Hi Marta, we want our own six-rotor camera drone, a hexacopter, for the small film crews on our waiting list. We're a start-up: the first crews need theirs this season, and after that it's about 30 a year. They travel by car and fix crashes in a field. So no packed piece may be longer than 550 mm, and one person should rig it in 15 minutes with one size of key. A broken arm must be swapped without soldering, and a spare must not go in where its motor would turn the wrong way. Aim for a build cost of 1,500 euros a craft, with at most 1,000 euros of one-off spending.

It carries 1.5 kg of camera and mount. The mount takes four M3 screws on a 30 mm square, centred 9 mm left of the middle line looking forward. It hangs 190 mm down and must stay off the ground. The camera needs a clear 90 degrees of view ahead, has to slide 12 mm fore and aft for balance without the battery compartment being opened, and must not pick up rotor shake. On top we need four rubber-mounted M3 studs on a 45 mm square. We supply propellers up to 14 inches (356 mm), dome and camera mount; leave 50 mm between propeller tips.

Ready to fly without the camera it should stay under 3.5 kg, and with it hover for 8 minutes. Power is 18.5 V, 3,200 W at peak, with up to 22.6 N of lift from each rotor, all six at once. Batteries get changed without tools. It should turn briskly on the spot, show the pilot which way it points at dusk, and land by itself if the radio drops out. Dry weather only.

The designer's answer:

**What the flying asks**

- Full lift is 6 × 22.6 = 136 N. At the mass limits the craft weighs (3.5 + 1.5) × 9.81 = 49 N, so it can pull nearly 3 g. I load the camera stage at 3 g. Without the camera, at the 3.16 kg of its pieces, the craft can pull 136 / (3.16 × 9.81) = 4.4 g, so I load the battery box at 5 g.
- Peak current is 3,200 / 18.5 = 173 A, or 29 A a motor.
- I estimate 43 A in the hover. Eight minutes take 43 × 8 / 60 = 5.7 Ah. With a fifth left in the pack that means 7.2 Ah, so I choose 8 Ah.

**Getting 848 mm of drone into a car**

Neighbouring motors on a hexagon stand as far apart as each is from the centre. At a radius of 424 mm, 14 inch propellers have 68 mm between tips. The motors' lean, below, takes about 5 mm of that at the closer pairs. A radius of 406 mm would start at 50 mm and fall short.

| Choice | Option | At the brief's limits | Result |
|---|---|---|---|
| Arms | Fixed | Over 848 mm across | Too long |
| | Folding down | A leg on a folded arm swings in across the camera | Legs must come off first |
| | Plug-in | Longest piece 462 mm, with its lead loops | Chosen |
| Legs | On front and rear side arms | One stands in the middle of the view | Lost |
| | On the other three arms | Nearest legs 60° either side of forward | Chosen |
| Battery | On top | Takes the place of the studs | Lost |
| | Under the hub | Loads from the front, under the legless arm | Chosen |

**Arms held by friction, not by their plugs**

The arm is a 20 × 18 mm carbon tube. At full lift the moment at the outer clamp's face is 22.6 N × 336.5 mm = 7.6 N m. With a section modulus of 270 mm³ that is 28 MPa, and the tube bends 1.3 mm. A 16 × 14 tube would be strong enough, but the row of three motor contacts is 15.7 mm wide and would not go in.

Two carbon plates, 180 mm across and 23 mm apart, hold two split clamps for each arm, at radii of 51 and 84.5 mm. The inner clamp carries 22.6 × 339.5 / 33.5 = 229 N. Solid discs of this size weigh 158 g a pair in carbon and 275 g in aluminium, so carbon wins. I estimate 110 MPa in the plates at full lift, a quarter of their strength; that is still to be tested.

At the hub and legs, each M3 clamp screw is set to 0.4 N m above the drag of its lock nut or locking patch, which gives 0.4 / (0.2 × 0.003) = 670 N. Four screws, two faces and a friction of 0.25 hold 1,340 N along the arm and 13.4 N m about it. The same aluminium clamp half serves at the hub, motors and legs, 48 times in all. Acetal halves and caps would be cheaper and 81 g lighter, but they creep, and one forgotten resetting could loosen an arm in flight. The grip of aluminium on the tubes is to be tested.

**A plug that knows its motor's direction**

Each arm ends in a keyed nylon plug with three 3.5 mm contacts for the motor and two of 2 mm for a lamp or buzzer. The plug enters the socket's hood 2 mm before the pins touch, and is centred by then. Its one key lies below the row of motor contacts on clockwise arms and above it on the leg arms, whose motors turn anticlockwise. Two opposite keys would let an arm in upside down, with its motor driving the propeller backward. The socket stands 1.3 mm clear of the bottom plate, so the plates bear on the clamps alone.

**Rotors and turning on the spot**

The motors are bought 770 rpm/V outrunners rated at 550 W, driving directly. They give 0.0124 N m per ampere.

| | Needed | Available |
|---|---|---|
| Hover | 7.2 A from the pack; 0.36 × 8.2 / 22.6 = 0.13 N m, or 10.5 A in the motor | 20 A, 0.25 N m |
| Peak | 29 A, 0.36 N m | 40 A speed controller, 550 W motor |

Propeller torque alone turns a craft slowly. Each motor therefore leans 3° about its arm, so that its side thrust helps: 22.6 × sin 3° × 0.424 = 0.50 N m on top of 0.36. The lean is set in a bench jig. The shaft runs in two 4 mm bore ball bearings, and a circlip takes the thrust.

**Legs that keep out of the picture**

Each leg is two carbon plates clamped 220 mm out, with its foot at 350 mm. The plates close in toward the foot. The arms' axes stand 325 mm up and the camera plate's underside 106.5 mm below them, which leaves 218.5 mm for the camera.

**Battery in from the front**

The pack is 166 × 68 × 44 mm. Drawn out backward it would reach 250 mm from the centre, and at the pack's height the rear leg starts at about 205 mm. So the box opens forward. The pack slides between foam rails, and a hooked door closes on two thumb screws.

**A camera that floats and slides**

Four wire-rope isolators join an adapter plate to the camera plate. The adapter moves 5 mm each way in its slots, and captive nuts in the box floor in 10 mm steps extend that to 15 mm. The four screws that hold it are reached from below. I estimate a bounce at 30 Hz under 1.5 kg.

**Power and wires**

The pack feeds a 200 A fuse, an anti-spark connector and a distribution board in the middle of the hub. Six bought speed controllers lie between the plates over cooling windows. Motor leads run inside the tubes and unplug at their tips. The bought flight controller lands the craft on signal loss. A white lamp marks the front, green lamps the two rear side arms, and a buzzer sits in the rear arm. Six nylon posts and the four rubber dampers stand on the top plate.

**Making 30 a year without moulds**

The one-off limit rules out moulds, even for the clamps at 1,440 halves a year. Nearly everything is flat plate, bar or tube.

| Pieces | Material | Process | What it asks of the shape |
|---|---|---|---|
| Hub, leg and box plates | 2 mm quasi-isotropic carbon plate | Drilled, routed | Rounded inside corners |
| Motor, adapter, camera plates | 2.5 mm woven carbon plate | Drilled, routed | Countersinks from one side |
| Arm tubes | Roll-wrapped carbon tube | Sawn; four drilled | Square ends |
| Clamp halves and caps | Aluminium 6061-T6 plate | Milled, cross-drilled | One profile through the thickness |
| Sockets | PA6 | Milled, tapped | Worked from front, back and top |
| Plugs | PA6 | Turned, then milled | Round body |
| Feet | Acetal | Turned | Round |
| Leg spacers, foot sleeves, controller posts | Aluminium 6061-T6 | Turned | Round |
| Isolator and door bars | Aluminium 6061-T6 | Sawn, drilled | Stock sections |
| Battery rails, door pads | Foam | Laser cut | Flat profile |
| Distribution board | FR4, heavy copper | Etched, assembled | – |

**Building and mending**

1. Press the nuts into the bottom plate and fit the boards.
2. Bond the box and screw it under the hub, then fit the speed controllers.
3. Add wired sockets, clamps and the top plate.
4. Build the arms, set their lean, plug them in and tighten the clamps. Tighten the sockets last, so that each settles on its plug.
5. Add legs, camera stage, pack and door.

In the field, with the dome off, four screws reached from above free an arm.

**Check against the brief**

| Target | Verdict |
|---|---|
| Packed piece under 550 mm | Met: 462 mm, with the propellers off or turned across the arm |
| One key size, 15 minutes | Key: met for the frame, as the 24 arm screws all take a 2.5 mm one and the propellers can stay on. The dome must also come off without another tool, which is to be settled with the buyer. Acetal clamps would creep and add a daily resetting of 36 motor and leg clamp screws, whose lock nuts need a spanner; the aluminium ones don't. Time, and the clamps' grip: to be tested |
| Arm swap without soldering | Met: all five contacts part at the plug |
| No wrong motor direction | Met: the joint's one key keeps an arm out of the other direction's sockets, and out of its own when upside down. But two crossed couplers at an arm's tip reverse its motor, so they must be marked or keyed |
| 1.5 kg payload | To be tested at 3 g |
| Mount's screws and offset | Met: four M3 nuts on a 30 mm square, centred 9 mm left |
| 190 mm under the mount | Met: 218.5 mm |
| 90° view ahead | Met side to side: just over 50° each way. Missed upward: with the lens 60 mm below the plate, the front arm and propeller cut in from about 18°. Question to the buyer: is 90° side to side enough? |
| 12 mm camera slide, box closed | Met: 15 mm |
| No rotor shake | To be tested |
| Studs on a 45 mm square | Met; one corner of the square points forward |
| 50 mm between tips | Met: about 63 mm |
| Under 3.5 kg | To be weighed: the pieces come to 3.16 kg, which leaves 0.34 kg for leads, propellers and dome. The 18 motor leads, about 0.6 m each at 15 g a metre, take 0.16 kg of that, so the other leads, six propellers and the dome must stay within 0.18 kg, which is tight |
| 8 minutes' hover | To be tested; 6.4 Ah at 43 A gives 8.9 |
| 3,200 W, 22.6 N a rotor | Short peaks only: 173 A is above the connector's steady 120 A, and how long the connector bears it is to be tested. The 200 A fuse lies above the peak; a 150 A one could open in flight and drop the craft. Lift: to be tested, once the propeller is matched to the motor. A 14 inch one gives 22.6 N at a lower speed and so needs more torque, perhaps from a motor of fewer rpm/V |
| Pack change without tools | Met: two thumb screws and a plug pulled by hand |
| Dry weather only | Met: hub, box and motors are open, without seals |
| Brisk turning, self-landing, lamps at dusk | To be tested |
| 1,500 and 1,000 euros | Not costed, which must be done before release. Served by flat parts, one shared clamp half, bought electronics and no moulds |
| First craft this season | Not shown: delivery times have to be gathered |

Weak points that stay open:

- The arms hold by friction alone, and their 24 screws are set with a torque driver at each rigging. One forgotten clamp can loosen an arm in flight. Each tube must get a stop against sliding outward; where it sits, and what it adds to the rigging, has to be worked out.
- About 41 N sideways at a foot (13.4 N m / 0.325 m) turns a leg on its tube, which could put the camera on the ground. Whether a drifting landing reaches that has to be worked out; if it does, the leg needs a key on its tube, and the tube one in the hub, whose clamps slip at the same moment.
- Clockwise arms fit each other's sockets, so a spare can put a green lamp in front. Each must carry both colours, and the socket must choose which one lights.
- The motor feeds have no fuses of their own, so a short in one can open the main fuse and drop the craft. A fuse for each feed, above its 29 A, has to be worked out.
- The camera stage rocks at an estimated 7 to 8 Hz, which the mount's stabiliser must take out. Question to the buyer: does the mount have one that can?

Not yet in the model that follows:

- Holding up release: the arms' stops, lamps of both colours, marked or keyed couplers, fuses for the motor feeds, keys for the legs and their tubes if landings call for them, and a clear view upward, unless the buyer answers that side to side is enough. How much lower or farther forward the camera must then hang has to be worked out.

design.py (build123d, millimetres) builds the pieces and their assembly, and ends with product, the parts list, where each made piece names the folder of its shop programs. Its other words: bodies: what moves as one, the first standing still; joins: how the copies of a body hold; joints: a tree, each at 0 in the pose drawn; cables: drawn only; order: each copy with the way it comes from, and how far; show: about six seconds of the product at work; in_place: wound, tied or threaded where it sits; carries: the load of its use; yearly: how many are made in a year; spec: the ratings, loads, sizes and flows of such a product; turn: leaves its place by turning; drives: what moves each axis; tools: tool points with their payload; balances: it walks, flies, swims or balances. Part 1 of 3:

FILE: design.py
"""A six-rotor camera frame with plug-in arms, as it stands before propellers, dome and camera mount go on."""

from math import cos, hypot, radians, sin, tan

from build123d import *


# ---- Layout. An arm's frame: x outward, y across, z up from the tube's axis. Arm 1 is the front one.
ARM_HEIGHT = 325
ARM_ANGLES = (-90, -30, 30, 90, 150, 210)
LEG_ANGLES = ARM_ANGLES[1::2]
MOTOR_RADIUS = 424
MOTOR_LEAN = 3  # about the arm, in turn to either side, for yaw; set at the tip clamps in a bench jig that takes the arm by its keyed plug
SPINS = [(-1) ** (k + 1) for k in range(6)]  # -1 is clockwise from above; the other three arms carry the legs
SHEET = 2
CORNER = 1.3  # inside corners of routed pieces
CHAMFER = 0.5  # lead-ins
M3, M3_CLEAR, M3_CLOSE, M3_CORE, M3_SINK = 3, 3.4, 3.2, 2.5, 6.72
M2, M2_CLEAR, M2_CLOSE = 2, 2.4, 2.2
WASHER_T = 0.5

# ---- Clamps
TUBE_D, TUBE_WALL, TUBE_LENGTH = 20, 1, 400
CLAMP_W, CLAMP_H, CLAMP_T = 31, 11.5, 6
CLAMP_SPLIT = 2  # the closing gap between two halves, which stays open as they settle, also on a leg's narrow side
SCREW_PITCH = 25
TAB_W = 10
RELIEF_R, RELIEF_PITCH, RELIEF_DEPTH = 3, 13.4, 0.25  # the flanks of a clamp's tab, which run out just under its seat
TAB_PLAY = 0.15
TAB_SLOT = TAB_W + 2 * (CORNER + TAB_PLAY)
PLATE_FACE = CLAMP_H + SHEET
CAP_BLEND = 3

# ---- Hub
HUB_D, HUB_OPENING = 180, 54
HUB_CLAMPS = (51, 84.5)
WINDOW_FROM, WINDOW_TO, WINDOW_W, WINDOW_R = 64, 84, 25, 2
WHITE_POSTS = ((66, 54), (52, 5.5))  # radius and angle; each stands three times
WHITE_POST_H = 15
DAMPER_SQUARE, DAMPER_D, DAMPER_H, DAMPER_STUD, DAMPER_THREAD = 45, 8, 8, 6, 4
PRESS_NUT_HOLE, PRESS_NUT_H = 4.2, 1.5
LEAD_SLOT_W, LEAD_SLOT_FROM, LEAD_SLOT_TO = 18, -10, 26  # the battery leads' way down
WIRE_HOLE_D, WIRE_HOLE_AT = 6, 48  # the receiver lead's way down
GROMMET_WALL, GROMMET_LAP = 0.8, 1.5
TIE_X, TIE_YS, TIE_HOLE, TIE_DROP = 8, (60, 70), 3, 5.8  # double strain relief of the battery leads

# ---- Arm joint: a keyed nose in a hood, with 3.5 mm bullet contacts for the phases and 2 mm ones for the lamp
SOCKET_AT, SOCKET_TAB_AT, SOCKET_TAB_T = 41.5, 43.5, 3  # its screws and its tabs, from the hub's centre
SOCKET_CLEAR, SOCKET_TAP, SOCKET_DRILL = 1.3, 9.5, 12
MATING_FACE, HOOD_L, HOOD_FLOOR, SHROUD_D, SHROUD_L = 39, 7.5, 2, 19, 6.5
NOSE_D, NOSE_L, NOSE_PLAY, NOSE_LEAD_IN, NOSE_TAPER = 18, 7.8, 0.15, 1.4, 30
KEY_R, KEY_BLEND, KEY_ANGLE = 2.6, 1.3, 50  # the one key lies below the row of phases on clockwise arms, and above it on leg arms
PLUG_FLANGE_D, PLUG_FLANGE_CHAMFER, PLUG_SHOULDER, PLUG_LENGTH = 19.8, 0.7, 9, 23
PLUG_SPIGOT_D = TUBE_D - 2 * TUBE_WALL - 0.2
CONTACT_PITCH, SEAT_PLAY = 5.6, 0.1
PHASE_PIN, PHASE_BODY, LAMP_PIN, LAMP_BODY = 3.5, 4.5, 2, 2.8
PIN_REACH, PIN_COLLAR, PIN_L, SLEEVE_COLLAR, BULLET_L, CUP_L = 5.5, 2, 6, 7, 12, 2.4
WAIST_L, BARB = 1.5, 0.3  # a contact's collar stops on the waist of its bore, and its barb, so much larger, snaps in behind it
PHASE_SPOTS = [(k * CONTACT_PITCH, 0) for k in (-1, 0, 1)]
LAMP_SPOTS = [(0, k * CONTACT_PITCH) for k in (-1, 1)]
CONTACTS = ((PHASE_SPOTS, PHASE_BODY), (LAMP_SPOTS, LAMP_BODY))
TUBE_FROM = MATING_FACE + PLUG_SHOULDER
LAMP_D, LAMP_AT, LAMP_SEAT = 9, 385, 9  # under the arm, facing down
COUPLER_D, COUPLER_L, COUPLER_AT, COUPLER_R = 5.5, 26, 416, 4  # the motor's own bullet connectors, inside the tube's tip
LANE_ANGLES = (210, 90, -30)  # where the three phase leads lie about the tube's axis

# ---- Motor mount and motor (35 mm outrunner, 28 x 14 stator, M3 holes on 19 and 25)
MOUNT_L, MOUNT_W, MOUNT_T, MOUNT_R = 49, 32, 2.5, 3
TIP_CLAMPS = 42
MOTOR_HOLES = [(s * pitch / 2 * cos(radians(a)), s * pitch / 2 * sin(radians(a))) for pitch, a in ((19, 45), (25, 135)) for s in (1, -1)]
CIRCLIP_HOLE = 9
MOTOR_SEAT = CLAMP_H + MOUNT_T
MOTOR_D, MOTOR_H, CAN_FROM, CAN_TO, CAN_WALL = 35, 36.5, 10, 28.5, 1.2
FINS, FIN_T, FIN_FOOT, FIN_TOP, BOSS_D, STAR_D, VENT_D, VENT_AT = 6, 2.4, 5.5, 34, 11.5, 18.5, 8.6, 10.8
STATOR_D, STATOR_H, STATOR_AT, STATOR_BORE, TEETH, TOOTH_W, POLES = 28, 14, 12.5, 11, 12, 2.2, 14
SHAFT_D, BEARING_D, BEARING_W, BEARING_ZS = 4, 9, 4, (1.5, 23)  # 684 ball bearings
ADAPTER_HOLES = [(3.9 * cos(radians(a)), 3.9 * sin(radians(a))) for a in (60, 180, 300)]  # M2, for the propeller adapter
LEAD_EXIT = 3.9

# ---- Legs. In a leg plate x runs outward from the middle between its clamps, y up from the tube's axis.
LEG_AT, LEG_CLAMPS = 220, 25
LEG_TOP, LEG_TOP_FROM, LEG_TOP_TO, LEG_TOP_R = 19, -31, 16.5, 4
LEG_BELLY, LEG_WAIST = (9.5, -80), (50.5, -160)  # the inner edge runs through these in two arcs
LEG_WINDOW, LEG_WINDOW_R, LEG_TIP_R = 12, 3, 5.5
FOOT_D, FOOT_REACH, FOOT_T, FOOT_EDGE = 24, 130, 9.5, 1.5
SPACER_D, SPACER_XS, SPACER_DROP = 6, (64, 78), 173
LEG_TAPER = 1.2  # each plate closes in toward the foot, flat and not bowed
SLEEVE_PRESS = 0.07
FOOT_DROP = round((ARM_HEIGHT - FOOT_D / 2 - (CLAMP_H + SHEET / 2) * sin(radians(LEG_TAPER))) / cos(radians(LEG_TAPER)), 1)


def leg_flank(offset, z):
    """How far from the leg's middle plane a face lies at height z, if it passes the tube's axis at offset."""
    return offset / cos(radians(LEG_TAPER)) + z * tan(radians(LEG_TAPER))


SPACER_L = round(2 * leg_flank(CLAMP_H, -SPACER_DROP - SPACER_D / 2 + CHAMFER), 1)
SLEEVE_L = round(2 * leg_flank(CLAMP_H, -FOOT_DROP - SPACER_D / 2 + CHAMFER), 1)

BOX_L, BOX_W, BOX_H = 169, 72, 56  # inside
BOX_FRONT, BOX_REAR = -BOX_L / 2, BOX_L / 2
BOX_GAP = 5  # the hub screws' ends stay clear of the box as the clamps settle
ROOF_Z = -PLATE_FACE - BOX_GAP - SHEET
FLOOR_Z = ROOF_Z - BOX_H - SHEET
DOOR_W, DOOR_TOP, DOOR_PLAY = 80, ROOF_Z + SHEET + 1, 0.2
DOOR_TAB_W, DOOR_LIFT, DOOR_SWING = 14, 2.5, 11  # its tab hooks into the roof's lip, and its foot swings in
LIP_W, LIP_L, LIP_SLOT = 32, 6, 2.7
DOOR_BAR_W, DOOR_BAR_H, DOOR_BAR_TAPER, DOOR_BAR_TAP, DOOR_BAR_DRILL, REBATE = 10, 6, 4, 9, 11, 0.5
DOOR_BAR_L = BOX_W - 2 * DOOR_PLAY
LATCH_AT = 7  # the thumb screws, from the front of the door's bar
LATCH_Y, LATCH_Z = BOX_FRONT - REBATE + LATCH_AT, FLOOR_Z + SHEET + DOOR_BAR_H / 2
BOX_SCREWS = [(x, y) for x in (-26, 26) for y in (-73, 73)]
BOX_TABS, BOX_TAB_L, BOX_SLOT_R, BOX_SLOT_PLAY, BOX_WEB = (-70, 0, 70), 12, 0.8, 0.1, 3
SIDE_NOTCH_AT, SIDE_NOTCH_L = 35, 52  # above, they clear the screw ends under the hub, and below, the adapter's ears
SIDE_WINDOW_YS, SIDE_WINDOW_L, SIDE_WINDOW_H, SIDE_WINDOW_Z, BOX_WINDOW_R = (-52, 52), 38, 32, -48, 6  # for cooling
REAR_ARCH_W, REAR_ARCH_H = 58, 40  # open down to the floor, for the pack's plug and leads, and for a thumb
ROOF_SLOT_W, ROOF_SLOT_TO, REAR_NOTCH_H = 26, 101, 6.5  # the way of the craft's battery leads
ROOF_WINDOW_W, ROOF_WINDOW_L, ROOF_WINDOW_AT = 44, 46, -42
TAIL_W, TAIL_END, KEY_HOLE = 58, 128, 6.5
MAIN_W, MAIN_H, MAIN_L, MAIN_POLES, MAIN_AT, MAIN_SCREWS = 34, 17, 30, 16, 119, 46  # QS8 battery socket, two 8 mm contacts in 10 mm sleeves; its shell is estimated
MAIN_EAR, MAIN_NOSE, MAIN_GRIP, MAIN_SHELL = 2.5, 14, 24, 1.5
MAIN_BOW, MAIN_SLACK, FUSE_T, FUSE_L, FUSE_H, FUSE_AT = 17, 16, 9, 42, 13, 120  # the pack's leads, 200 long with their plug, and the fuse in them
PACK_L, PACK_W, PACK_H, PACK_R, PACK_LIFT = 166, 68, 44, 2, 8  # it rides 2 clear of the door's bar and of the screw heads in the roof
PACK_Z = FLOOR_Z + SHEET + PACK_LIFT
PULL_W, PULL_T, PULL_LAP, PULL_DROP = 20, 1, 50, 36  # the pack's pull tab
PAD_W, PAD_NOSE, TAPE_T = 10, 1, 0.25  # the pack slides between four foam rails, each faced with hard polyester tape
FLOOR_PAD_X, FLOOR_PAD_FROM, FLOOR_PAD_TO, FLOOR_PAD_RAMP = 17, -74, 80, 32
ROOF_PAD_X, ROOF_PAD_FROM, ROOF_PAD_TO, ROOF_PAD_RAMP = 28, -40, 60, 20
ROOF_PAD_SQUEEZE = 1  # holds the pack down with some 25 N; at a friction of 0.3 it slides with 18 N
ROOF_PAD_H = BOX_H - PACK_LIFT - PACK_H - TAPE_T + ROOF_PAD_SQUEEZE
DOOR_PAD_X, DOOR_PAD_W, DOOR_PAD_L, DOOR_PAD_T = 22, 10, 20, 4  # squeezed by a quarter, two keep the pack and the door from rattling

# ---- Isolator stage under the box
ROW_X, ROW_STEP = 8, 10
ADAPTER_SCREW_Y, ADAPTER_TRAVEL, ADAPTER_END_W, ADAPTER_L, ADAPTER_WAIST_W, ADAPTER_WAIST_L = 50, 5, 30, 122, 69, 51
STAGE_W, STAGE_L, STAGE_T, STAGE_R, STAGE_WINDOW_W, STAGE_WINDOW_L = 81, 70, 2.5, 4, 48, 36
ISOLATOR_X, ISOLATOR_Y = 24, 30
BAR_L, BAR_W, BAR_H, BAR_SCREWS = 30, 8, 8, 23
ROPE_D, ROPE_HOLE, ROPE_PITCH, ROPE_DEPTH, ROPE_END = 1.5, 1.7, 6, 4.5, 2
ROPE_LOOP = 14  # set on a 7 mm gauge block between the bars while the set screws are tightened
ROPE_PASSES = [k * ROPE_PITCH / 2 for k in range(-2, 3)]  # through the upper and the lower bar in turn
UPPER_ROPES, LOWER_ROPES = ROPE_PASSES[::2], ROPE_PASSES[1::2]
GRUB_TAP, GRUB_DRILL = 5.2, 6  # the thread runs on past the rope's middle, so that the set screws flatten it
CAMERA_OFFSET, CAMERA_SQUARE = 9, 30  # the camera mount is bolted on from below, by four M3 into captive nuts
STAGE_TOP = FLOOR_Z - STAGE_T
STAGE_BOTTOM = STAGE_TOP - 2 * ROPE_DEPTH - ROPE_LOOP
ISOLATORS = [(x * ISOLATOR_X, y * ISOLATOR_Y) for x in (-1, 1) for y in (-1, 1)]
STAGE_SCREWS = [(x + s * BAR_SCREWS / 2, y) for x, y in ISOLATORS for s in (-1, 1)]
ADAPTER_SCREWS = [(x * ROW_X, y * ADAPTER_SCREW_Y) for x in (-1, 1) for y in (-1, 1)]
ADAPTER_NUTS = [(x, y + k * ROW_STEP) for x, y in ADAPTER_SCREWS for k in (-1, 0, 1)]
CAMERA_NUTS = [(CAMERA_OFFSET + x * CAMERA_SQUARE / 2, y * CAMERA_SQUARE / 2) for x in (-1, 1) for y in (-1, 1)]

# ---- Boards between the hub plates
BOARD_D, BOARD_T, BOARD_LIFT, STACK_SQUARE = 64, 2, 3, 20
BOARD_Z = -CLAMP_H + BOARD_LIFT
STACK_HOLES = [(x * STACK_SQUARE / 2, y * STACK_SQUARE / 2) for x in (-1, 1) for y in (-1, 1)]
BOARD_HOLES = [(s * x, y) for x, y in ((17, 17), (24, -6.5)) for s in (-1, 1)]
BATTERY_PAD_X, FEED_PAD_AT, FEED_PAD_Y, LAMP_PAD_AT, LAMP_PAD_Y = 4.6, 28, 2.6, 28.5, 1.6
BATTERY_PAD_HOLE, FEED_PAD_HOLE, LAMP_PAD_HOLE = 4.8, 2.2, 1
LAMP_ARMS = (0, 2, 3, 4)  # white at the front, green at the two rear sides, the buzzer behind
FC_PLUG_Y = 20
FC_SIZE, FC_DAMPER_D, FC_DAMPER_H, PCB_T = 27, 6, 5, 1.6
FC_Z = BOARD_Z + BOARD_T + FC_DAMPER_H
ESC_L, ESC_W, ESC_AT, ESC_POST_AT, ESC_POST_Y = 32, 20, 70, 66, 7.2
POST_D, POST_H, POST_NECK_D, POST_NECK_H = 5, 7, 3.8, 2.5
ESC_Z = -CLAMP_H + POST_H
RECEIVER_L, RECEIVER_W, RECEIVER_T, RECEIVER_Z = 34, 18, 7, -45
HOLDER_T, HOLDER_W, HOLDER_Y, HOLDER_Z = 9, 12, 83, -68  # the aerials' holder, at the rear corner of the box
GUIDE_D, GUIDE_BORE, GUIDE_L, GUIDE_XS = 3.5, 1.6, 85, (2.5, 6.5)

BOTTOM = (Align.CENTER, Align.CENTER, Align.MIN)
TOP = (Align.CENTER, Align.CENTER, Align.MAX)


# ================================================================ made pieces


def hub_outline():
    """What both hub plates share: the rim, a window between the arms, and the slots for the clamps' and sockets' tabs."""
    with BuildSketch() as window:
        Polygon((WINDOW_FROM, 0), (WINDOW_TO, -WINDOW_W / 2), (WINDOW_TO, WINDOW_W / 2), align=None)
        fillet(window.vertices(), WINDOW_R)
    with BuildSketch() as plan:
        Circle(HUB_D / 2)
        with PolarLocations(0, 6):
            add(window.sketch, mode=Mode.SUBTRACT)
        for radius, width in (*((r, CLAMP_T) for r in HUB_CLAMPS), (SOCKET_TAB_AT, SOCKET_TAB_T)):
            with PolarLocations(radius, 6, ARM_ANGLES[0]):
                RectangleRounded(width + TAB_PLAY, TAB_SLOT, CORNER, mode=Mode.SUBTRACT)
    return plan.sketch


def turned(x, y, angle):
    """The point x, y, turned about the hub's centre."""
    a = radians(angle)
    return x * cos(a) - y * sin(a), x * sin(a) + y * cos(a)


HUB_SCREWS = [turned(x, s * SCREW_PITCH / 2, a) for a in ARM_ANGLES for x in HUB_CLAMPS for s in (-1, 1)]
SOCKET_SCREWS = [turned(SOCKET_AT, s * SCREW_PITCH / 2, a) for a in ARM_ANGLES for s in (-1, 1)]
WHITE_POST_SPOTS = [turned(r, 0, a + 120 * k) for r, a in WHITE_POSTS for k in range(3)]
DAMPER_SPOTS = [turned(DAMPER_SQUARE / 2, DAMPER_SQUARE / 2, 45 + 90 * k) for k in range(4)]
ESC_POST_SPOTS = [turned(ESC_POST_AT, s * ESC_POST_Y, a + 90) for a in ARM_ANGLES for s in (-1, 1)]


def make_top_plate():
    outline = hub_outline()
    with BuildPart() as plate:
        extrude(outline, SHEET)
        Hole(HUB_OPENING / 2)
        with Locations(*HUB_SCREWS, *SOCKET_SCREWS, *WHITE_POST_SPOTS, *DAMPER_SPOTS):
            Hole(M3_CLEAR / 2)
    return plate.part


def make_bottom_plate():
    outline = hub_outline()
    with BuildPart() as plate:
        extrude(outline, SHEET)
        with BuildSketch(), Locations((0, (LEAD_SLOT_FROM + LEAD_SLOT_TO) / 2)):
            SlotOverall(LEAD_SLOT_TO - LEAD_SLOT_FROM, LEAD_SLOT_W, rotation=90)
        extrude(amount=SHEET, mode=Mode.SUBTRACT)
        with Locations(*HUB_SCREWS):
            Hole(PRESS_NUT_HOLE / 2)
        with Locations(*BOX_SCREWS):
            Hole(M3_CLEAR / 2)
        with Locations(*BOARD_HOLES, *ESC_POST_SPOTS):
            Hole(M2_CLEAR / 2)
        with Locations(*[(s * TIE_X, y) for s in (-1, 1) for y in TIE_YS]):
            Hole(TIE_HOLE / 2)
        with Locations((WIRE_HOLE_AT, 0)):
            Hole(WIRE_HOLE_D / 2)
    return plate.part


def make_clamp_half():
    """Half a tube clamp, about the tube's axis. Its tab keys into the plate that it bears on."""
    with BuildPart() as clamp:
        with BuildSketch():
            with Locations((0, CLAMP_SPLIT / 2)):
                Rectangle(CLAMP_W, CLAMP_H - CLAMP_SPLIT / 2, align=(Align.CENTER, Align.MIN))
            with Locations((0, CLAMP_H)):
                Rectangle(RELIEF_PITCH, SHEET, align=(Align.CENTER, Align.MIN))
            with Locations((0, CLAMP_H - RELIEF_DEPTH + RELIEF_R)), GridLocations(RELIEF_PITCH, 0, 2, 1):
                Circle(RELIEF_R, mode=Mode.SUBTRACT)  # wide, shallow reliefs: they lead the tab in, let the plate seat flat, and leave the crown strong
            Circle(TUBE_D / 2, mode=Mode.SUBTRACT)
        extrude(amount=CLAMP_T / 2, both=True)
        with Locations((0, 0, CLAMP_T / 2)):
            Cone(TUBE_D / 2 - CHAMFER, TUBE_D / 2 + CHAMFER, 2 * CHAMFER, align=TOP, mode=Mode.SUBTRACT)  # leads the arm in
        with Locations(Plane.XZ), GridLocations(SCREW_PITCH, 0, 2, 1):
            Hole(M3_CLEAR / 2)
    return clamp.part


def make_clamp_cap():
    """The lower half of a motor's clamp. No plate backs it, so its crown is arched."""
    with BuildPart() as cap:
        with BuildSketch() as profile:
            Circle(PLATE_FACE)
            Rectangle(CLAMP_W, 2 * CLAMP_H)
            with Locations((0, CLAMP_SPLIT / 2)):
                Rectangle(CLAMP_W, CLAMP_W, align=(Align.CENTER, Align.MAX), mode=Mode.SUBTRACT)
            Circle(TUBE_D / 2, mode=Mode.SUBTRACT)
            fillet([v for v in profile.vertices() if abs(v.Y - CLAMP_H) < 0.01 and abs(v.X) < TUBE_D / 2], CAP_BLEND)
        extrude(amount=CLAMP_T / 2, both=True)
        with Locations(Plane.XZ), GridLocations(SCREW_PITCH, 0, 2, 1):
            Hole(M3_CLEAR / 2)
    return cap.part


def keyed_round(spin, play=0):
    """The section of a plug's nose, or with play that of its hood. Its one keyway lets it mate only with the motor on top."""
    with BuildSketch() as back:
        Circle((NOSE_D + play) / 2)
        Rectangle(NOSE_D, 2 * NOSE_D, align=(Align.MIN, Align.CENTER), mode=Mode.SUBTRACT)
    with BuildSketch() as section:
        Circle((NOSE_D + play) / 2)
        with PolarLocations(NOSE_D / 2, 2, spin * KEY_ANGLE):
            Circle(KEY_R - play / 2, mode=Mode.SUBTRACT)
        fillet([v for v in section.vertices() if abs(v.Y) > KEY_R and hypot(v.X, v.Y) > NOSE_D / 2 - CHAMFER], KEY_BLEND + play / 2)
        add(back.sketch)  # fills the far one of the two keyways again
    return section.sketch


def contact_bores(collar, length):
    """The five bores, from a mating face at z = 0. Each has a waist, which holds its contact against the push and the pull of plugging."""
    with BuildPart() as bores:
        for spots, body in CONTACTS:
            with Locations(*spots):
                Cylinder((body + SEAT_PLAY) / 2, collar, align=BOTTOM)
                Cylinder((body - BARB) / 2, length, align=BOTTOM)
                with Locations((0, 0, length)):
                    Cylinder((body + SEAT_PLAY) / 2, length - collar - WAIST_L, align=TOP)
    return bores.part


def arm_socket(spin):
    """The hub's half of the arm joint; its mating face is z = 0, and y is up.

    
    It hangs from the top plate and stands clear of the bottom one, so that the plates bear on the clamps alone."""
    hood, bores = keyed_round(spin, NOSE_PLAY), contact_bores(PIN_COLLAR, SHROUD_L)
    with BuildPart() as socket:
        with BuildSketch(Plane.XY.offset(-HOOD_FLOOR)):
            with Locations((0, SOCKET_CLEAR / 2)):
                Rectangle(CLAMP_W, 2 * CLAMP_H - SOCKET_CLEAR)
                with GridLocations(TAB_W + 2 * CORNER, 2 * CLAMP_H - SOCKET_CLEAR, 2, 2):
                    Circle(CORNER, mode=Mode.SUBTRACT)
        extrude(amount=HOOD_FLOOR + HOOD_L)
        with Locations((0, 0, SOCKET_TAB_AT - MATING_FACE)):
            Box(TAB_W, 2 * PLATE_FACE, SOCKET_TAB_T)
        Cylinder(SHROUD_D / 2, SHROUD_L, align=TOP)  # covers the solder cups
        extrude(hood, HOOD_L, dir=(0, 0, 1), mode=Mode.SUBTRACT)
        chamfer(socket.faces().sort_by(Axis.Z)[-1].inner_wires()[0].edges(), CHAMFER)
        add(bores, rotation=(180, 0, 0), mode=Mode.SUBTRACT)
        with Locations(Plane.XZ.offset(-CLAMP_H)), Locations(*[(s * SCREW_PITCH / 2, SOCKET_AT - MATING_FACE) for s in (-1, 1)]):
            Cylinder(M3 / 2, SOCKET_TAP, align=BOTTOM, mode=Mode.SUBTRACT)
            Cylinder(M3_CORE / 2, SOCKET_DRILL, align=BOTTOM, mode=Mode.SUBTRACT)
    return socket.part


def arm_plug(spin):
    """The arm's half of the joint, bonded into the tube. Its mating face is z = 0.

    An arm goes home only with its motor on top, and only in the three sockets of its own spin and lean, whose phases are wired alike.
    """
    nose, bores = keyed_round(spin), contact_bores(SLEEVE_COLLAR, PLUG_LENGTH)
    with BuildPart() as plug:
        with Locations((0, 0, NOSE_L)):
            Cylinder(PLUG_FLANGE_D / 2, PLUG_SHOULDER - NOSE_L, align=BOTTOM)
            Cylinder(PLUG_SPIGOT_D / 2, PLUG_LENGTH - NOSE_L, align=BOTTOM)
        chamfer(plug.edges().filter_by(GeomType.CIRCLE).sort_by(Axis.Z)[-1], CHAMFER)
        chamfer(plug.edges().group_by(Axis.Z)[0].sort_by(SortBy.LENGTH)[-1], PLUG_FLANGE_CHAMFER)  # lifts the slack clamps onto the tube
        extrude(nose, NOSE_L, dir=(0, 0, 1))
        tip = plug.faces().sort_by(Axis.Z)[0]
        chamfer(tip.edges(), NOSE_LEAD_IN * tan(radians(NOSE_TAPER)), NOSE_LEAD_IN, reference=tip)
        add(bores, mode=Mode.SUBTRACT)
    return plug.part


def make_arm_socket():
    return arm_socket(SPINS[0])


def make_arm_plug():
    return arm_plug(SPINS[0])


def make_leg_arm_socket():
    return arm_socket(SPINS[1])


def make_leg_arm_plug():
    return arm_plug(SPINS[1])


def make_arm_tube():
    with BuildPart() as tube:
        with BuildSketch(Plane.YZ):
            Circle(TUBE_D / 2)
            Circle(TUBE_D / 2 - TUBE_WALL, mode=Mode.SUBTRACT)
        extrude(amount=TUBE_LENGTH)
    return tube.part


def make_lamp_tube():
    """An arm tube with a seat for a lamp or the buzzer in its underside."""
    plain = make_arm_tube()
    with BuildPart() as tube:
        add(plain)
        with Locations((LAMP_AT - TUBE_FROM, 0, 0)):
            Cylinder((LAMP_D + SEAT_PLAY) / 2, TUBE_D, align=TOP, mode=Mode.SUBTRACT)
    return tube.part


def make_motor_plate():
    with BuildPart() as plate:
        with BuildSketch():
            RectangleRounded(MOUNT_L, MOUNT_W, MOUNT_R)
            with GridLocations(TIP_CLAMPS + CLAMP_T, 0, 2, 1):
                RectangleRounded(2 * CLAMP_T + TAB_PLAY, TAB_SLOT, CORNER, mode=Mode.SUBTRACT)
        extrude(amount=MOUNT_T)
        Hole(CIRCLIP_HOLE / 2)
        with GridLocations(TIP_CLAMPS, SCREW_PITCH, 2, 2):
            Hole(M3_CLEAR / 2)
        with Locations(*MOTOR_HOLES):
            Hole(M3_CLEAR / 2)
    return plate.part


def make_leg_plate():
    inner_tip, outer_tip = [Vector(FOOT_REACH, -FOOT_DROP) + Vector(*turned(LEG_TIP_R, 0, a)) for a in (203, 20)]
    with BuildPart() as plate:
        with BuildSketch() as side:
            with BuildLine():
                belly = ThreePointArc((LEG_TOP_FROM, LEG_TOP), LEG_BELLY, LEG_WAIST)
                TangentArc(LEG_WAIST, inner_tip, tangent=belly % 1)
                ThreePointArc(inner_tip, (FOOT_REACH, -FOOT_DROP - LEG_TIP_R), outer_tip)
                Polyline(outer_tip, (LEG_TOP_TO, LEG_TOP), (LEG_TOP_FROM, LEG_TOP))
            make_face()
            fillet(side.vertices().group_by(Axis.Y)[-1], LEG_TOP_R)
            RectangleRounded(LEG_WINDOW, LEG_WINDOW, LEG_WINDOW_R, mode=Mode.SUBTRACT)
            with GridLocations(LEG_CLAMPS, 0, 2, 1):
                RectangleRounded(CLAMP_T + TAB_PLAY, TAB_SLOT, CORNER, mode=Mode.SUBTRACT)
        extrude(amount=SHEET, dir=(0, 0, 1))
        with GridLocations(LEG_CLAMPS, SCREW_PITCH, 2, 2):
            Hole(M3_CLEAR / 2)
        with Locations(*[(x, -SPACER_DROP) for x in SPACER_XS], (FOOT_REACH, -FOOT_DROP)):
            Hole(M3_CLEAR / 2)
    return plate.part


def spacer(d, length):
    """A round spacer, tapped M3 through."""
    with BuildPart() as part:
        Cylinder(d / 2, length)
        chamfer(part.edges().filter_by(GeomType.CIRCLE), CHAMFER)
        Hole(M3 / 2)
    return part.part


def make_leg_spacer():
    return spacer(SPACER_D, SPACER_L)


def make_foot_sleeve():
    return spacer(SPACER_D + SLEEVE_PRESS, SLEEVE_L)  # knurled and pressed into the foot, takes the two foot screws


def make_foot():
    with BuildPart() as foot:
        Cylinder(FOOT_D / 2, FOOT_T)
        fillet(foot.edges().filter_by(GeomType.CIRCLE), FOOT_EDGE)
        with Locations((0, 0, FOOT_T / 2)):
            CounterSinkHole(SPACER_D / 2, SPACER_D / 2 + CHAMFER, counter_sink_angle=90)
    return foot.part


def box_deck():
    """What the box's roof and floor share: a panel between the side walls, with a tab for each of their slots."""
    with BuildSketch() as plan:
        with Locations((0, BOX_FRONT)):
            Rectangle(BOX_W, BOX_L + SHEET, align=(Align.CENTER, Align.MIN))
        with Locations(*[(0, y) for y in BOX_TABS]):
            Rectangle(BOX_W + 2 * SHEET, BOX_TAB_L)
            with GridLocations(BOX_W, BOX_TAB_L + 2 * CORNER, 2, 2):
                Circle(CORNER, mode=Mode.SUBTRACT)
    return plan.sketch


def make_box_roof():
    """The door hooks into its lip, the battery leads lie in its long slot, and the battery socket hangs under its tail."""
    deck = box_deck()
    with BuildPart() as roof:
        with BuildSketch() as plan:
            add(deck)
            with Locations((0, BOX_REAR)):
                Rectangle(TAIL_W, TAIL_END - BOX_REAR, align=(Align.CENTER, Align.MIN))
            fillet([v for v in plan.vertices() if v.Y > BOX_REAR and abs(v.X) < BOX_W / 2 - 0.1], STAGE_R)
            with Locations((0, BOX_FRONT)):
                Rectangle(LIP_W, LIP_L, align=(Align.CENTER, Align.MAX))
                fillet([v for v in plan.vertices() if v.Y < 0 and abs(v.X) < BOX_W / 4], CORNER)
                RectangleRounded(DOOR_TAB_W + 2 * (CORNER + DOOR_PLAY), LIP_SLOT, CORNER, align=(Align.CENTER, Align.MAX), mode=Mode.SUBTRACT)
            with Locations((0, LEAD_SLOT_FROM)):
                RectangleRounded(ROOF_SLOT_W, ROOF_SLOT_TO - LEAD_SLOT_FROM, BOX_WINDOW_R, align=(Align.CENTER, Align.MIN), mode=Mode.SUBTRACT)
            with Locations((0, ROOF_WINDOW_AT)):
                RectangleRounded(ROOF_WINDOW_W, ROOF_WINDOW_L, BOX_WINDOW_R, mode=Mode.SUBTRACT)
        extrude(amount=SHEET)
        with Locations(*BOX_SCREWS, *[(s * MAIN_SCREWS / 2, MAIN_AT) for s in (-1, 1)]):
            Hole(M3_CLEAR / 2)
    return roof.part


def make_box_floor():
    """Its captive nuts, in steps of 10, take the adapter's screws from below."""
    deck = box_deck()
    with BuildPart() as floor:
        extrude(deck, SHEET)
        with Locations(*ADAPTER_NUTS):
            Hole(PRESS_NUT_HOLE / 2)
        with Locations(*BOX_SCREWS):
            Hole(KEY_HOLE / 2)  # the roof screws and their key pass here
    return floor.part


def make_box_side():
    """x runs aft, y up."""
    rear, top, bottom = BOX_REAR + SHEET + BOX_WEB, ROOF_Z + SHEET + BOX_WEB, FLOOR_Z - BOX_WEB
    slot = (BOX_TAB_L + 2 * (BOX_SLOT_R + BOX_SLOT_PLAY), SHEET + BOX_SLOT_PLAY, BOX_SLOT_R)
    with BuildPart() as wall:
        with BuildSketch():
            Polygon((BOX_FRONT, FLOOR_Z), (BOX_FRONT + 2 * BOX_WEB, bottom), (rear, bottom), (rear, top), (BOX_FRONT + BOX_WEB, top), (BOX_FRONT, top - BOX_WEB), align=None)
            with Locations(*[(s * SIDE_NOTCH_AT, z) for s in (-1, 1) for z in (top, bottom)]):
                RectangleRounded(SIDE_NOTCH_L, 2 * BOX_WEB, CORNER, mode=Mode.SUBTRACT)
            with Locations(*[(y, z + SHEET / 2) for y in BOX_TABS for z in (ROOF_Z, FLOOR_Z)]):
                RectangleRounded(*slot, mode=Mode.SUBTRACT)
            with Locations((BOX_REAR + SHEET / 2, ROOF_Z - BOX_H / 2)):
                RectangleRounded(*slot, rotation=90, mode=Mode.SUBTRACT)
            with Locations(*[(y, SIDE_WINDOW_Z) for y in SIDE_WINDOW_YS]):
                RectangleRounded(SIDE_WINDOW_L, SIDE_WINDOW_H, BOX_WINDOW_R, mode=Mode.SUBTRACT)
        extrude(amount=SHEET)
        with Locations((LATCH_Y, LATCH_Z)):
            Hole(M3_CLEAR / 2)
    return wall.part


def make_box_rear():
    """An arch that stops the pack. The pack's plug is passed through it first, and the pack follows."""
    with BuildPart() as wall:
        with BuildSketch():
            Rectangle(BOX_W, BOX_H)
            Rectangle(BOX_W + 2 * SHEET, BOX_TAB_L)
            with GridLocations(BOX_W, BOX_TAB_L + 2 * CORNER, 2, 2):
                Circle(CORNER, mode=Mode.SUBTRACT)
            with Locations((0, -BOX_H / 2)):
                RectangleRounded(REAR_ARCH_W, 2 * REAR_ARCH_H, BOX_WINDOW_R, mode=Mode.SUBTRACT)
            with Locations((0, BOX_H / 2)):
                RectangleRounded(ROOF_SLOT_W, 2 * REAR_NOTCH_H, STAGE_R, mode=Mode.SUBTRACT)
        extrude(amount=SHEET)
    return wall.part


def make_box_door():
    """The pack goes in from the front, since the rear leg stands behind the box. y is up from the arms' axes, and z = SHEET is the door's back."""
    notch = LIP_W / 2 + CORNER + DOOR_PLAY - DOOR_TAB_W / 2
    with BuildPart() as door:
        with BuildSketch():
            with Locations((0, FLOOR_Z)):
                Rectangle(DOOR_W, DOOR_TOP - FLOOR_Z, align=(Align.CENTER, Align.MIN))
            with Locations((0, DOOR_TOP)), GridLocations(DOOR_TAB_W + notch, 0, 2, 1):
                RectangleRounded(notch, 2 * (DOOR_TOP - ROOF_Z + DOOR_LIFT), CORNER, mode=Mode.SUBTRACT)
        extrude(amount=SHEET)
        with Locations((0, LATCH_Z, SHEET)):
            Box(DOOR_W, DOOR_BAR_H + SEAT_PLAY, REBATE, align=TOP, mode=Mode.SUBTRACT)
    return door.part


def make_door_bar():
    """Bonded in the door's groove. It lies on the floor between the side walls, which carries the door and lines its threads up with the walls' holes. y runs aft."""
    front, rear = DOOR_BAR_L / 2, DOOR_BAR_L / 2 - DOOR_BAR_W * tan(radians(DOOR_BAR_TAPER))
    with BuildPart() as bar:
        with BuildSketch():
            Polygon((-front, 0), (front, 0), (rear, DOOR_BAR_W), (-rear, DOOR_BAR_W), align=None)  # the tapered ends lead it in
        extrude(amount=DOOR_BAR_H / 2, both=True)
        with Locations(*[Plane((s * front, LATCH_AT, 0), z_dir=(s, 0, 0)) for s in (-1, 1)]):
            Cylinder(M3 / 2, DOOR_BAR_TAP, align=TOP, mode=Mode.SUBTRACT)
            Cylinder(M3_CORE / 2, DOOR_BAR_DRILL, align=TOP, mode=Mode.SUBTRACT)
    return bar.part


def make_door_pad():
    with BuildPart() as pad:
        with BuildSketch():
            RectangleRounded(DOOR_PAD_W, DOOR_PAD_L, STAGE_R)
        extrude(amount=DOOR_PAD_T)
    return pad.part


def strip(*side):
    """A rail or its tape, from the corners of its side: x runs aft, y up."""
    with BuildPart() as part:
        with BuildSketch():
            Polygon(*side, align=None)
        extrude(amount=PAD_W, dir=(0, 0, 1))
    return part.part


FLOOR_SLIDE = [(FLOOR_PAD_FROM, 0), (FLOOR_PAD_FROM + FLOOR_PAD_RAMP, PACK_LIFT - TAPE_T), (FLOOR_PAD_TO, PACK_LIFT - TAPE_T)]
ROOF_SLIDE = [(ROOF_PAD_FROM, -ROOF_PAD_SQUEEZE - PAD_NOSE), (ROOF_PAD_FROM + ROOF_PAD_RAMP, -ROOF_PAD_H), (ROOF_PAD_TO, -ROOF_PAD_H)]


def make_battery_pad():
    """Firm foam, with a ramp from the box's mouth. Its tape runs on over the nose, down to the floor."""
    nose = FLOOR_PAD_FROM + FLOOR_PAD_RAMP * PAD_NOSE / (PACK_LIFT - TAPE_T)
    return strip((nose, 0), (FLOOR_PAD_TO, 0), *FLOOR_SLIDE[:0:-1], (nose, PAD_NOSE))


def make_roof_pad():
    """Soft sponge, with a ramp that leads the pack under it. Its squeeze is drawn into the roof"""
    return strip(*ROOF_SLIDE, (ROOF_PAD_TO, 0), (ROOF_PAD_FROM, 0))


def make_adapter_plate():
    """The isolators' upper support. To balance the camera it slides 5 each way in its slots, and a nut further each way; its screws lie beyond the camera plate."""
    side = [(ADAPTER_END_W / 2, -ADAPTER_L / 2), (STAGE_W / 2, -STAGE_L / 2), (STAGE_W / 2, STAGE_L / 2), (ADAPTER_END_W / 2, ADAPTER_L / 2)]
    with BuildPart() as plate:
        with BuildSketch() as plan:
            Polygon(*side, *[(-x, -y) for x, y in side], align=None)
            fillet(plan.vertices(), STAGE_R)
            RectangleRounded(STAGE_WINDOW_W, STAGE_WINDOW_L, STAGE_R, mode=Mode.SUBTRACT)
            with GridLocations(STAGE_W, 0, 2, 1):
                RectangleRounded(STAGE_W - ADAPTER_WAIST_W, ADAPTER_WAIST_L, CORNER, mode=Mode.SUBTRACT)  # passes between the box's walls
            with Locations(*ADAPTER_SCREWS):
                SlotCenterToCenter(2 * ADAPTER_TRAVEL, M3_CLEAR, rotation=90, mode=Mode.SUBTRACT)
        extrude(amount=STAGE_T)
        with Locations((0, 0, STAGE_T)), Locations(*STAGE_SCREWS):
            CounterSinkHole(M3_CLEAR / 2, M3_SINK / 2, counter_sink_angle=90)  # ISO 10642
    return plate.part


def make_camera_plate():
    """The isolators' lower support. z = STAGE_T is the camera mount's seat, and every head lies flush in it."""
    with BuildPart() as plate:
        with BuildSketch():
            RectangleRounded(STAGE_W, STAGE_L, STAGE_R)
        extrude(amount=STAGE_T)
        with Locations((0, 0, STAGE_T)), Locations(*STAGE_SCREWS):
            CounterSinkHole(M3_CLEAR / 2, M3_SINK / 2, counter_sink_angle=90)  # ISO 10642
        with Locations(*CAMERA_NUTS):
            Hole(PRESS_NUT_HOLE / 2)
    return plate.part


def isolator_bar(ropes):
    """z = 0 lies on the plate. A set screw holds the rope wherever it runs through."""
    with BuildPart() as bar:
        Box(BAR_W, BAR_L, BAR_H, align=BOTTOM)
        with GridLocations(0, BAR_SCREWS, 1, 2):
            Hole(M3 / 2)
        with Locations(*[(0, y) for y in ropes]):
            Cylinder(M3 / 2, GRUB_TAP, align=BOTTOM, mode=Mode.SUBTRACT)
            Cylinder(M3_CORE / 2, GRUB_DRILL, align=BOTTOM, mode=Mode.SUBTRACT)
        with Locations(Plane.YZ), Locations(*[(y, ROPE_DEPTH) for y in ropes]):
            Hole(ROPE_HOLE / 2)
    return bar.part


def make_upper_bar():
    return isolator_bar(UPPER_ROPES)


def make_lower_bar():
    return isolator_bar(LOWER_ROPES)


def make_controller_post():
    """Tapped M2 through; its neck clears the parts under the speed controller."""
    with BuildPart() as post:
        Cylinder(POST_D / 2, POST_H - POST_NECK_H, align=BOTTOM)
        Cylinder(POST_NECK_D / 2, POST_H, align=BOTTOM)
        Hole(M2 / 2)
    return post.part


def make_distribution_board():
    with BuildPart() as board:
        Cylinder(BOARD_D / 2, BOARD_T, align=BOTTOM)
        with Locations(*BOARD_HOLES, *STACK_HOLES):
            Hole(M2_CLOSE / 2)
        with GridLocations(2 * BATTERY_PAD_X, 0, 2, 1):
            Hole(BATTERY_PAD_HOLE / 2)
        with PolarLocations(FEED_PAD_AT, 6), GridLocations(0, 2 * FEED_PAD_Y, 1, 2):
            Hole(FEED_PAD_HOLE / 2)
        with Locations(*[turned(LAMP_PAD_AT, s * LAMP_PAD_Y, a) for a in ARM_ANGLES for s in (-1, 1)]):
            Hole(LAMP_PAD_HOLE / 2)
    return board.part


# ================================================================ bought pieces


def revolved(*profile):
    """A body of revolution about z from (radius, z) corners."""
    with BuildPart() as part:
        with BuildSketch(Plane.XZ):
            Polygon(*profile, align=None)
        revolve(axis=Axis.Z)
    return part.part


def ring(outside, bore, height):
    return revolved((bore / 2, 0), (outside / 2, 0), (outside / 2, height), (bore / 2, height))


def make_motor_base():
    rim, tube, seat = MOTOR_D / 2, STATOR_BORE / 2, BEARING_D / 2
    lower, upper = BEARING_ZS
    body = revolved((seat, 0), (15, 0), (15, 3), (rim, 6.5), (rim, CAN_FROM - 0.5), (rim - 1.2, CAN_FROM - 0.5), (rim - 1.2, 7), (14, 5), (tube + 1, 5), (tube + 1, STATOR_AT),
                    (tube, STATOR_AT), (tube, upper + BEARING_W), (seat, upper + BEARING_W), (seat, upper), (seat - 0.7, upper), (seat - 0.7, lower + BEARING_W), (seat, lower + BEARING_W))
    with BuildPart() as base:
        add(body)
        with Locations((0, 0, LEAD_EXIT)), PolarLocations(15, 4):
            Box(12, 9.4, 4.6, mode=Mode.SUBTRACT)  # cooling windows; the leads leave by the outer one
        with Locations(*MOTOR_HOLES):
            Cylinder(M3 / 2, 5.5, align=BOTTOM, mode=Mode.SUBTRACT)
    return base.part


def make_motor_stator():
    with BuildPart() as core:
        with BuildSketch(Plane.XY.offset(STATOR_AT)):
            Circle(STATOR_D / 2)
            Circle(STATOR_D / 2 - 1, mode=Mode.SUBTRACT)
            with PolarLocations(STATOR_D / 2, TEETH, 180 / TEETH):
                Rectangle(4, 1.5, mode=Mode.SUBTRACT)
            with PolarLocations(10, TEETH):
                Rectangle(7, TOOTH_W)
            Circle(7.2)
            Circle(STATOR_BORE / 2, mode=Mode.SUBTRACT)
        extrude(amount=STATOR_H)
    return core.part


def make_motor_winding():
    overhang = 2.2
    with BuildPart() as coil:
        with BuildSketch(Plane.XY.offset(STATOR_AT - overhang)):
            Polygon((7.6, -1.8), (12.5, -3), (12.5, 3), (7.6, 1.8), align=None)
        extrude(amount=STATOR_H + 2 * overhang)
        chamfer([e for e in coil.edges().group_by(Axis.Z)[-1] if abs(e.center().Y) > 1], 1)
        with Locations((10, 0, STATOR_AT)):
            Box(7, TOOTH_W, STATOR_H, align=BOTTOM, mode=Mode.SUBTRACT)
    star_point = ring(20, 17, 1.5)
    with BuildPart() as winding:
        with PolarLocations(0, TEETH):
            add(coil.part)
        with Locations((0, 0, STATOR_AT - overhang - 0.5)):
            add(star_point)
    return winding.part


def make_bearing_outer():
    return revolved((2.85, 0.3), (3.7, 0.3), (3.7, 0), (BEARING_D / 2, 0), (BEARING_D / 2, BEARING_W), (3.7, BEARING_W), (3.7, BEARING_W - 0.3), (2.85, BEARING_W - 0.3))


def make_bearing_inner():
    return ring(5.6, SHAFT_D, BEARING_W)


def make_motor_shaft():
    r, groove = SHAFT_D / 2, BEARING_ZS[0]
    return revolved((0, 0), (r, 0), (r, groove - 0.65), (1.6, groove - 0.65), (1.6, groove), (r, groove), (r, MOTOR_H - 0.6), (r - 0.4, MOTOR_H - 0.2), (0, MOTOR_H - 0.2))


def make_motor_circlip():
    disc = ring(7, 3.2, 0.6)
    with BuildPart() as clip:
        add(disc)
        Box(4, 2.7, 2, align=(Align.MIN, Align.CENTER, Align.CENTER), mode=Mode.SUBTRACT)
    return clip.part


def make_motor_can():
    return ring(MOTOR_D, MOTOR_D - 2 * CAN_WALL, CAN_TO - CAN_FROM)


def make_motor_magnets():
    outside, inside = MOTOR_D / 2 - CAN_WALL, STATOR_D / 2 + 0.3
    with BuildPart() as magnets:
        with BuildSketch():
            Circle(outside)
            Circle(inside, mode=Mode.SUBTRACT)
            with PolarLocations(inside, POLES):
                Rectangle(3.4, 1.4, mode=Mode.SUBTRACT)
        extrude(amount=STATOR_H)
    return magnets.part


def make_motor_bell():
    """The motor's top: a vented cone with six fan fins, sloped on one flank, which blend into a star round the boss that holds the shaft."""
    rim, boss, foot = MOTOR_D / 2, BOSS_D / 2, BEARING_ZS[1] + BEARING_W
    cone = revolved((SHAFT_D / 2, foot), (2.8, foot), (2.8, foot + 1), (5, foot + 1), (5, 31), (15.2, 29.2), (15.2, foot), (rim - CAN_WALL, foot), (rim - CAN_WALL, CAN_TO), (rim, CAN_TO),
                    (rim, CAN_TO + 1.2), (boss, FIN_TOP - 0.5), (boss, MOTOR_H - 0.5), (boss - 0.5, MOTOR_H), (SHAFT_D / 2, MOTOR_H))
    above = revolved((boss - 0.4, 32), (rim - 0.2, CAN_TO + 0.8), (rim - 0.2, FIN_TOP), (boss - 0.4, FIN_TOP))
    with BuildPart() as fin:
        with BuildSketch(Plane.YZ):
            Polygon((-FIN_T / 2, CAN_TO), (FIN_FOOT, CAN_TO), (FIN_T / 2, FIN_TOP), (-FIN_T / 2, FIN_TOP), align=None)
        extrude(amount=rim)
    with BuildPart() as bell:
        with PolarLocations(0, FINS, 180 / FINS):
            add(fin.part)
        Cylinder(STAR_D / 2, FIN_TOP, align=BOTTOM)
        add(above, mode=Mode.INTERSECT)
        add(cone)
        with Locations((0, 0, CAN_TO)), PolarLocations(VENT_AT, FINS):
            Cylinder(VENT_D / 2, 8, align=BOTTOM, mode=Mode.SUBTRACT)
        with Locations((0, 0, MOTOR_H)), Locations(*ADAPTER_HOLES):
            Cylinder(M2 / 2, 4, align=TOP, mode=Mode.SUBTRACT)
        with Locations(Plane.YZ), Locations((0, FIN_TOP + 0.6)):
            Cylinder(2.5 / 2, boss + 1, align=BOTTOM, mode=Mode.SUBTRACT)
    return bell.part


def make_set_screw(d=3, length=3):
    """ISO 4026."""
    with BuildPart() as screw:
        Cylinder(d / 2, length, align=TOP)
        chamfer(screw.edges().sort_by(Axis.Z)[0], 0.35)
        with BuildSketch():
            RegularPolygon(d / 4, 6, major_radius=False)
        extrude(amount=-1.2, mode=Mode.SUBTRACT)
    return screw.part


def make_cap_screw(d, length):
    """ISO 4762."""
    head, key = {2: (3.8, 1.5), 3: (5.5, 2.5)}[d]
    with BuildPart() as screw:
        Cylinder(head / 2, d, align=BOTTOM)
        chamfer(screw.edges().sort_by(Axis.Z)[-1], d / 10)
        Cylinder(d / 2, length, align=TOP)
        with BuildSketch(Plane.XY.offset(d)):
            RegularPolygon(key / 2, 6, major_radius=False)
        extrude(amount=-0.55 * d, mode=Mode.SUBTRACT)
    return screw.part


def make_button_screw(length):
    """ISO 7380, M3."""
    with BuildPart() as screw:
        with BuildSketch(Plane.XZ):
            with BuildLine():
                Polyline((1.2, 1.65), (0, 1.65), (0, -length), (1.5, -length), (1.5, 0), (2.85, 0), (2.85, 0.25))
                RadiusArc((1.2, 1.65), (2.85, 0.25), 3)
            make_face()
        revolve(axis=Axis.Z)
        with BuildSketch(Plane.XY.offset(1.65)):
            RegularPolygon(1, 6, major_radius=False)
        extrude(amount=-1.1, mode=Mode.SUBTRACT)
    return screw.part


def make_sunk_screw(length):
    """ISO 10642, M3."""
    body = revolved((0, -length), (M3 / 2, -length), (M3 / 2, (M3 - M3_SINK) / 2), (M3_SINK / 2, 0), (0, 0))
    with BuildPart() as screw:
        add(body)
        with BuildSketch():
            RegularPolygon(1, 6, major_radius=False)
        extrude(amount=-1.3, mode=Mode.SUBTRACT)
    return screw.part


def hexagon(flats, height, thread):
    with BuildPart() as nut:
        with BuildSketch():
            RegularPolygon(flats / 2, 6, major_radius=False)
            Circle(thread / 2, mode=Mode.SUBTRACT)
        extrude(amount=height)
    return nut.part


def make_lock_nut():
    """ISO 10511, M3."""
    body, collar = hexagon(5.5, 2.4, 3), revolved((1.5, 2.4), (2.6, 2.4), (2.6, 3.6), (2.2, 4), (1.5, 4))
    with BuildPart() as nut:
        add([body, collar])
    return nut.part


def make_press_nut():
    """A KF2-M3 broaching nut, whose knurled shank cuts into laminate; the knurl is drawn plain"""
    shank = PRESS_NUT_HOLE / 2 + 0.03
    return revolved((M3 / 2, -PRESS_NUT_H), (shank, -PRESS_NUT_H), (shank, 0), (2.8, 0), (2.8, PRESS_NUT_H), (M3 / 2, PRESS_NUT_H))


def make_thumb_screw():
    """DIN 653, M3 x 8."""
    return revolved((0, -8), (1.5, -8), (1.5, 0), (6, 0), (6, 2.5), (0, 2.5))


def make_top_damper():
    return revolved((1.5, 0), (DAMPER_D / 2, 0), (DAMPER_D / 2, DAMPER_H - 0.8), (0, DAMPER_H - 0.8), (0, DAMPER_THREAD), (1.5, DAMPER_THREAD))


def make_damper_stud():
    return revolved((0, DAMPER_H - 0.8), (DAMPER_D / 2, DAMPER_H - 0.8), (DAMPER_D / 2, DAMPER_H), (1.5, DAMPER_H), (1.5, DAMPER_H + DAMPER_STUD), (0, DAMPER_H + DAMPER_STUD))

def make_board_damper():
    return revolved((1, 0), (FC_DAMPER_D / 2, 0), (FC_DAMPER_D / 2, FC_DAMPER_H), (1, FC_DAMPER_H), (1, FC_DAMPER_H + 4), (0, FC_DAMPER_H + 4), (0, 3.8), (1, 3.8))


def bullet_tail(body, collar, length):
    """The corners of a contact from its mating face at z = 0 on: collar, neck, barb and solder cup."""
    r, neck, barb, cup = body / 2, (body - BARB - SEAT_PLAY) / 2, collar + WAIST_L, 0.32 * body
    return (r, 0), (r, collar), (neck, collar), (neck, barb), (r, barb), (neck, length), (cup, length), (cup, length - CUP_L), (0, length - CUP_L)


def make_bullet_pin(pin, body):
    """The sprung pin stands out toward -z, a little larger than its sleeve."""
    r = pin / 2 + 0.02
    return revolved((0, -PIN_REACH), (r - CHAMFER, -PIN_REACH), (r, CHAMFER - PIN_REACH), (r, 0), *bullet_tail(body, PIN_COLLAR, PIN_L))


def make_bullet_sleeve(pin, body):
    depth, mouth = PIN_REACH + 0.5, 0.25
    return revolved((0, depth), (pin / 2, depth), (pin / 2, mouth), (pin / 2 + mouth, 0), *bullet_tail(body, SLEEVE_COLLAR, BULLET_L))


def make_lead_coupler():
    """A mated pair of bullet contacts in their shrink sleeves."""
    with BuildPart() as coupler:
        Cylinder(COUPLER_D / 2, COUPLER_L)
        chamfer(coupler.edges().filter_by(GeomType.CIRCLE), 1)
    return coupler.part


def make_lamp():
    """An 8 mm straw-hat LED on its 9 mm flange, shining down."""
    with BuildPart() as lamp:
        with BuildSketch(Plane.XZ):
            with BuildLine():
                Polyline((0, -2.5), (0, 2), (LAMP_D / 2, 2), (LAMP_D / 2, -0.5), (4, -0.5))
                RadiusArc((4, -0.5), (0, -2.5), 5)
            make_face()
        revolve(axis=Axis.Z)
    return lamp.part


def make_buzzer():
    return revolved((0, 0), (1, 0), (1, -1), (LAMP_D / 2, -1), (LAMP_D / 2, 3), (0, 3))


def make_speed_controller():
    with BuildPart() as esc:
        Box(ESC_L, ESC_W, PCB_T, align=BOTTOM)
        with Locations((8, 0)), GridLocations(7, 6, 2, 3):
            Box(6, 5, 1, align=TOP)  # power transistors, over the hub's cooling window
        with Locations((-3, 0, PCB_T)):
            Box(5, 5, 1, align=BOTTOM)
        with Locations((8.5, 0, PCB_T + 3.8)):
            Cylinder(4, 12, rotation=(0, 90, 0))  # input capacitor
        with Locations(*[(ESC_POST_AT - ESC_AT, s * ESC_POST_Y) for s in (-1, 1)]):
            Hole(M2_CLOSE / 2)
    return esc.part


def make_flight_controller():
    with BuildPart() as fc:
        with BuildSketch():
            RectangleRounded(FC_SIZE, FC_SIZE, 3)
        extrude(amount=PCB_T)
        with Locations((0, 0, PCB_T)):
            Box(7, 7, 1.2, align=BOTTOM)
            with PolarLocations(FC_SIZE / 2 - 2, 4):
                Box(4, 9, 2.9, align=BOTTOM)  # keyed JST-SH sockets
        with Locations(*STACK_HOLES):
            Hole(M2_CLOSE / 2)
    return fc.part


def make_receiver():
    with BuildPart() as case:
        Box(RECEIVER_T, RECEIVER_L, RECEIVER_W, align=(Align.MIN, Align.CENTER, Align.CENTER))
        fillet(case.edges().filter_by(Axis.X), 2)
    return case.part


def make_aerial_holder():
    """A block with two guide tubes at right angles, one down and one aft."""
    with BuildPart() as holder:
        Box(HOLDER_T, HOLDER_W, HOLDER_W, align=(Align.MIN, Align.CENTER, Align.CENTER))
        for x, heading in zip(GUIDE_XS, ((0, 0, -1), (0, 1, 0))):
            with Locations(Plane((x, 0, 0), z_dir=heading)):
                Cylinder(GUIDE_D / 2, GUIDE_L, align=BOTTOM)
                Hole(GUIDE_BORE / 2)
    return holder.part


def make_battery():
    with BuildPart() as pack:
        Box(PACK_W, PACK_L, PACK_H, align=(Align.CENTER, Align.MIN, Align.MIN))
        fillet(pack.edges(), PACK_R)
    return pack.part


def make_pull_tab():
    """Stuck on the pack's top, and folded down in front of it. x runs aft and y up from the pack's upper front edge."""
    flare = BOX_L - PACK_L - PULL_T - DOOR_PLAY
    with BuildPart() as tab:
        with BuildSketch():
            Polygon((PULL_LAP, 0), (PULL_LAP, PULL_T), (-PULL_T, PULL_T), (-PULL_T - flare, -PULL_DROP), (-flare, -PULL_DROP), (0, 0), align=None)
        extrude(amount=PULL_W / 2, both=True)
    return tab.part


def make_floor_tape():
    return strip(*FLOOR_SLIDE, *[(x, y + TAPE_T) for x, y in FLOOR_SLIDE[::-1]])


def make_roof_tape():
    return strip(*[(x, y - TAPE_T) for x, y in ROOF_SLIDE], *ROOF_SLIDE[::-1])


def make_main_fuse():
    with BuildPart() as fuse:
        Box(FUSE_T, FUSE_L, FUSE_H)
        fillet(fuse.edges().filter_by(Axis.Y), 3)
    return fuse.part


def make_grommet(width, length):
    """Lines an opening in a plate that stands on z = 0; its length lies along y."""
    with BuildPart() as grommet:
        for grown, lip, mode in ((GROMMET_LAP, GROMMET_WALL, Mode.ADD), (GROMMET_LAP, 0, Mode.SUBTRACT), (0, 0, Mode.ADD), (-GROMMET_WALL, GROMMET_WALL, Mode.SUBTRACT)):
            with BuildSketch(Plane.XY.offset(-lip)):
                if length > width:
                    SlotOverall(length + 2 * grown, width + 2 * grown, rotation=90)
                else:
                    Circle(width / 2 + grown)
            extrude(amount=SHEET + 2 * lip, mode=mode)
    return grommet.part


def band(width, height, thickness, breadth, corner):
    """A closed band about y round a rectangle that stands on z = 0."""
    with BuildPart() as loop:
        with BuildSketch(Plane.XZ), Locations((0, height / 2)):
            RectangleRounded(width + 2 * thickness, height + 2 * thickness, corner)
            Rectangle(width, height, mode=Mode.SUBTRACT)
        extrude(amount=breadth / 2, both=True)
    return loop.part


def make_battery_socket():
    """z = 0 is its top, and that of its ears."""
    with BuildPart() as socket:
        Box(MAIN_W, MAIN_L, MAIN_H, align=TOP)
        fillet(socket.edges().filter_by(Axis.Y), 2)
        with BuildSketch():
            SlotCenterToCenter(MAIN_SCREWS, 9)
        extrude(amount=-MAIN_EAR)
        with Locations((0, MAIN_L / 2, -MAIN_H / 2)):
            Box(MAIN_W - 2 * MAIN_SHELL, 2 * MAIN_NOSE, MAIN_H - 2 * MAIN_SHELL, mode=Mode.SUBTRACT)
        with GridLocations(MAIN_SCREWS, 0, 2, 1):
            Hole(M3_CLOSE / 2)
    return socket.part


def make_battery_plug():
    """Its nose is a push fit in the socket."""
    shell = MAIN_SHELL - 0.025
    with BuildPart() as plug:
        Box(MAIN_W, MAIN_GRIP, MAIN_H, align=(Align.CENTER, Align.MIN, Align.CENTER))
        fillet(plug.edges().filter_by(Axis.Y), 2)
        Box(MAIN_W - 2 * shell, MAIN_NOSE, MAIN_H - 2 * shell, align=(Align.CENTER, Align.MAX, Align.CENTER))
    return plug.part
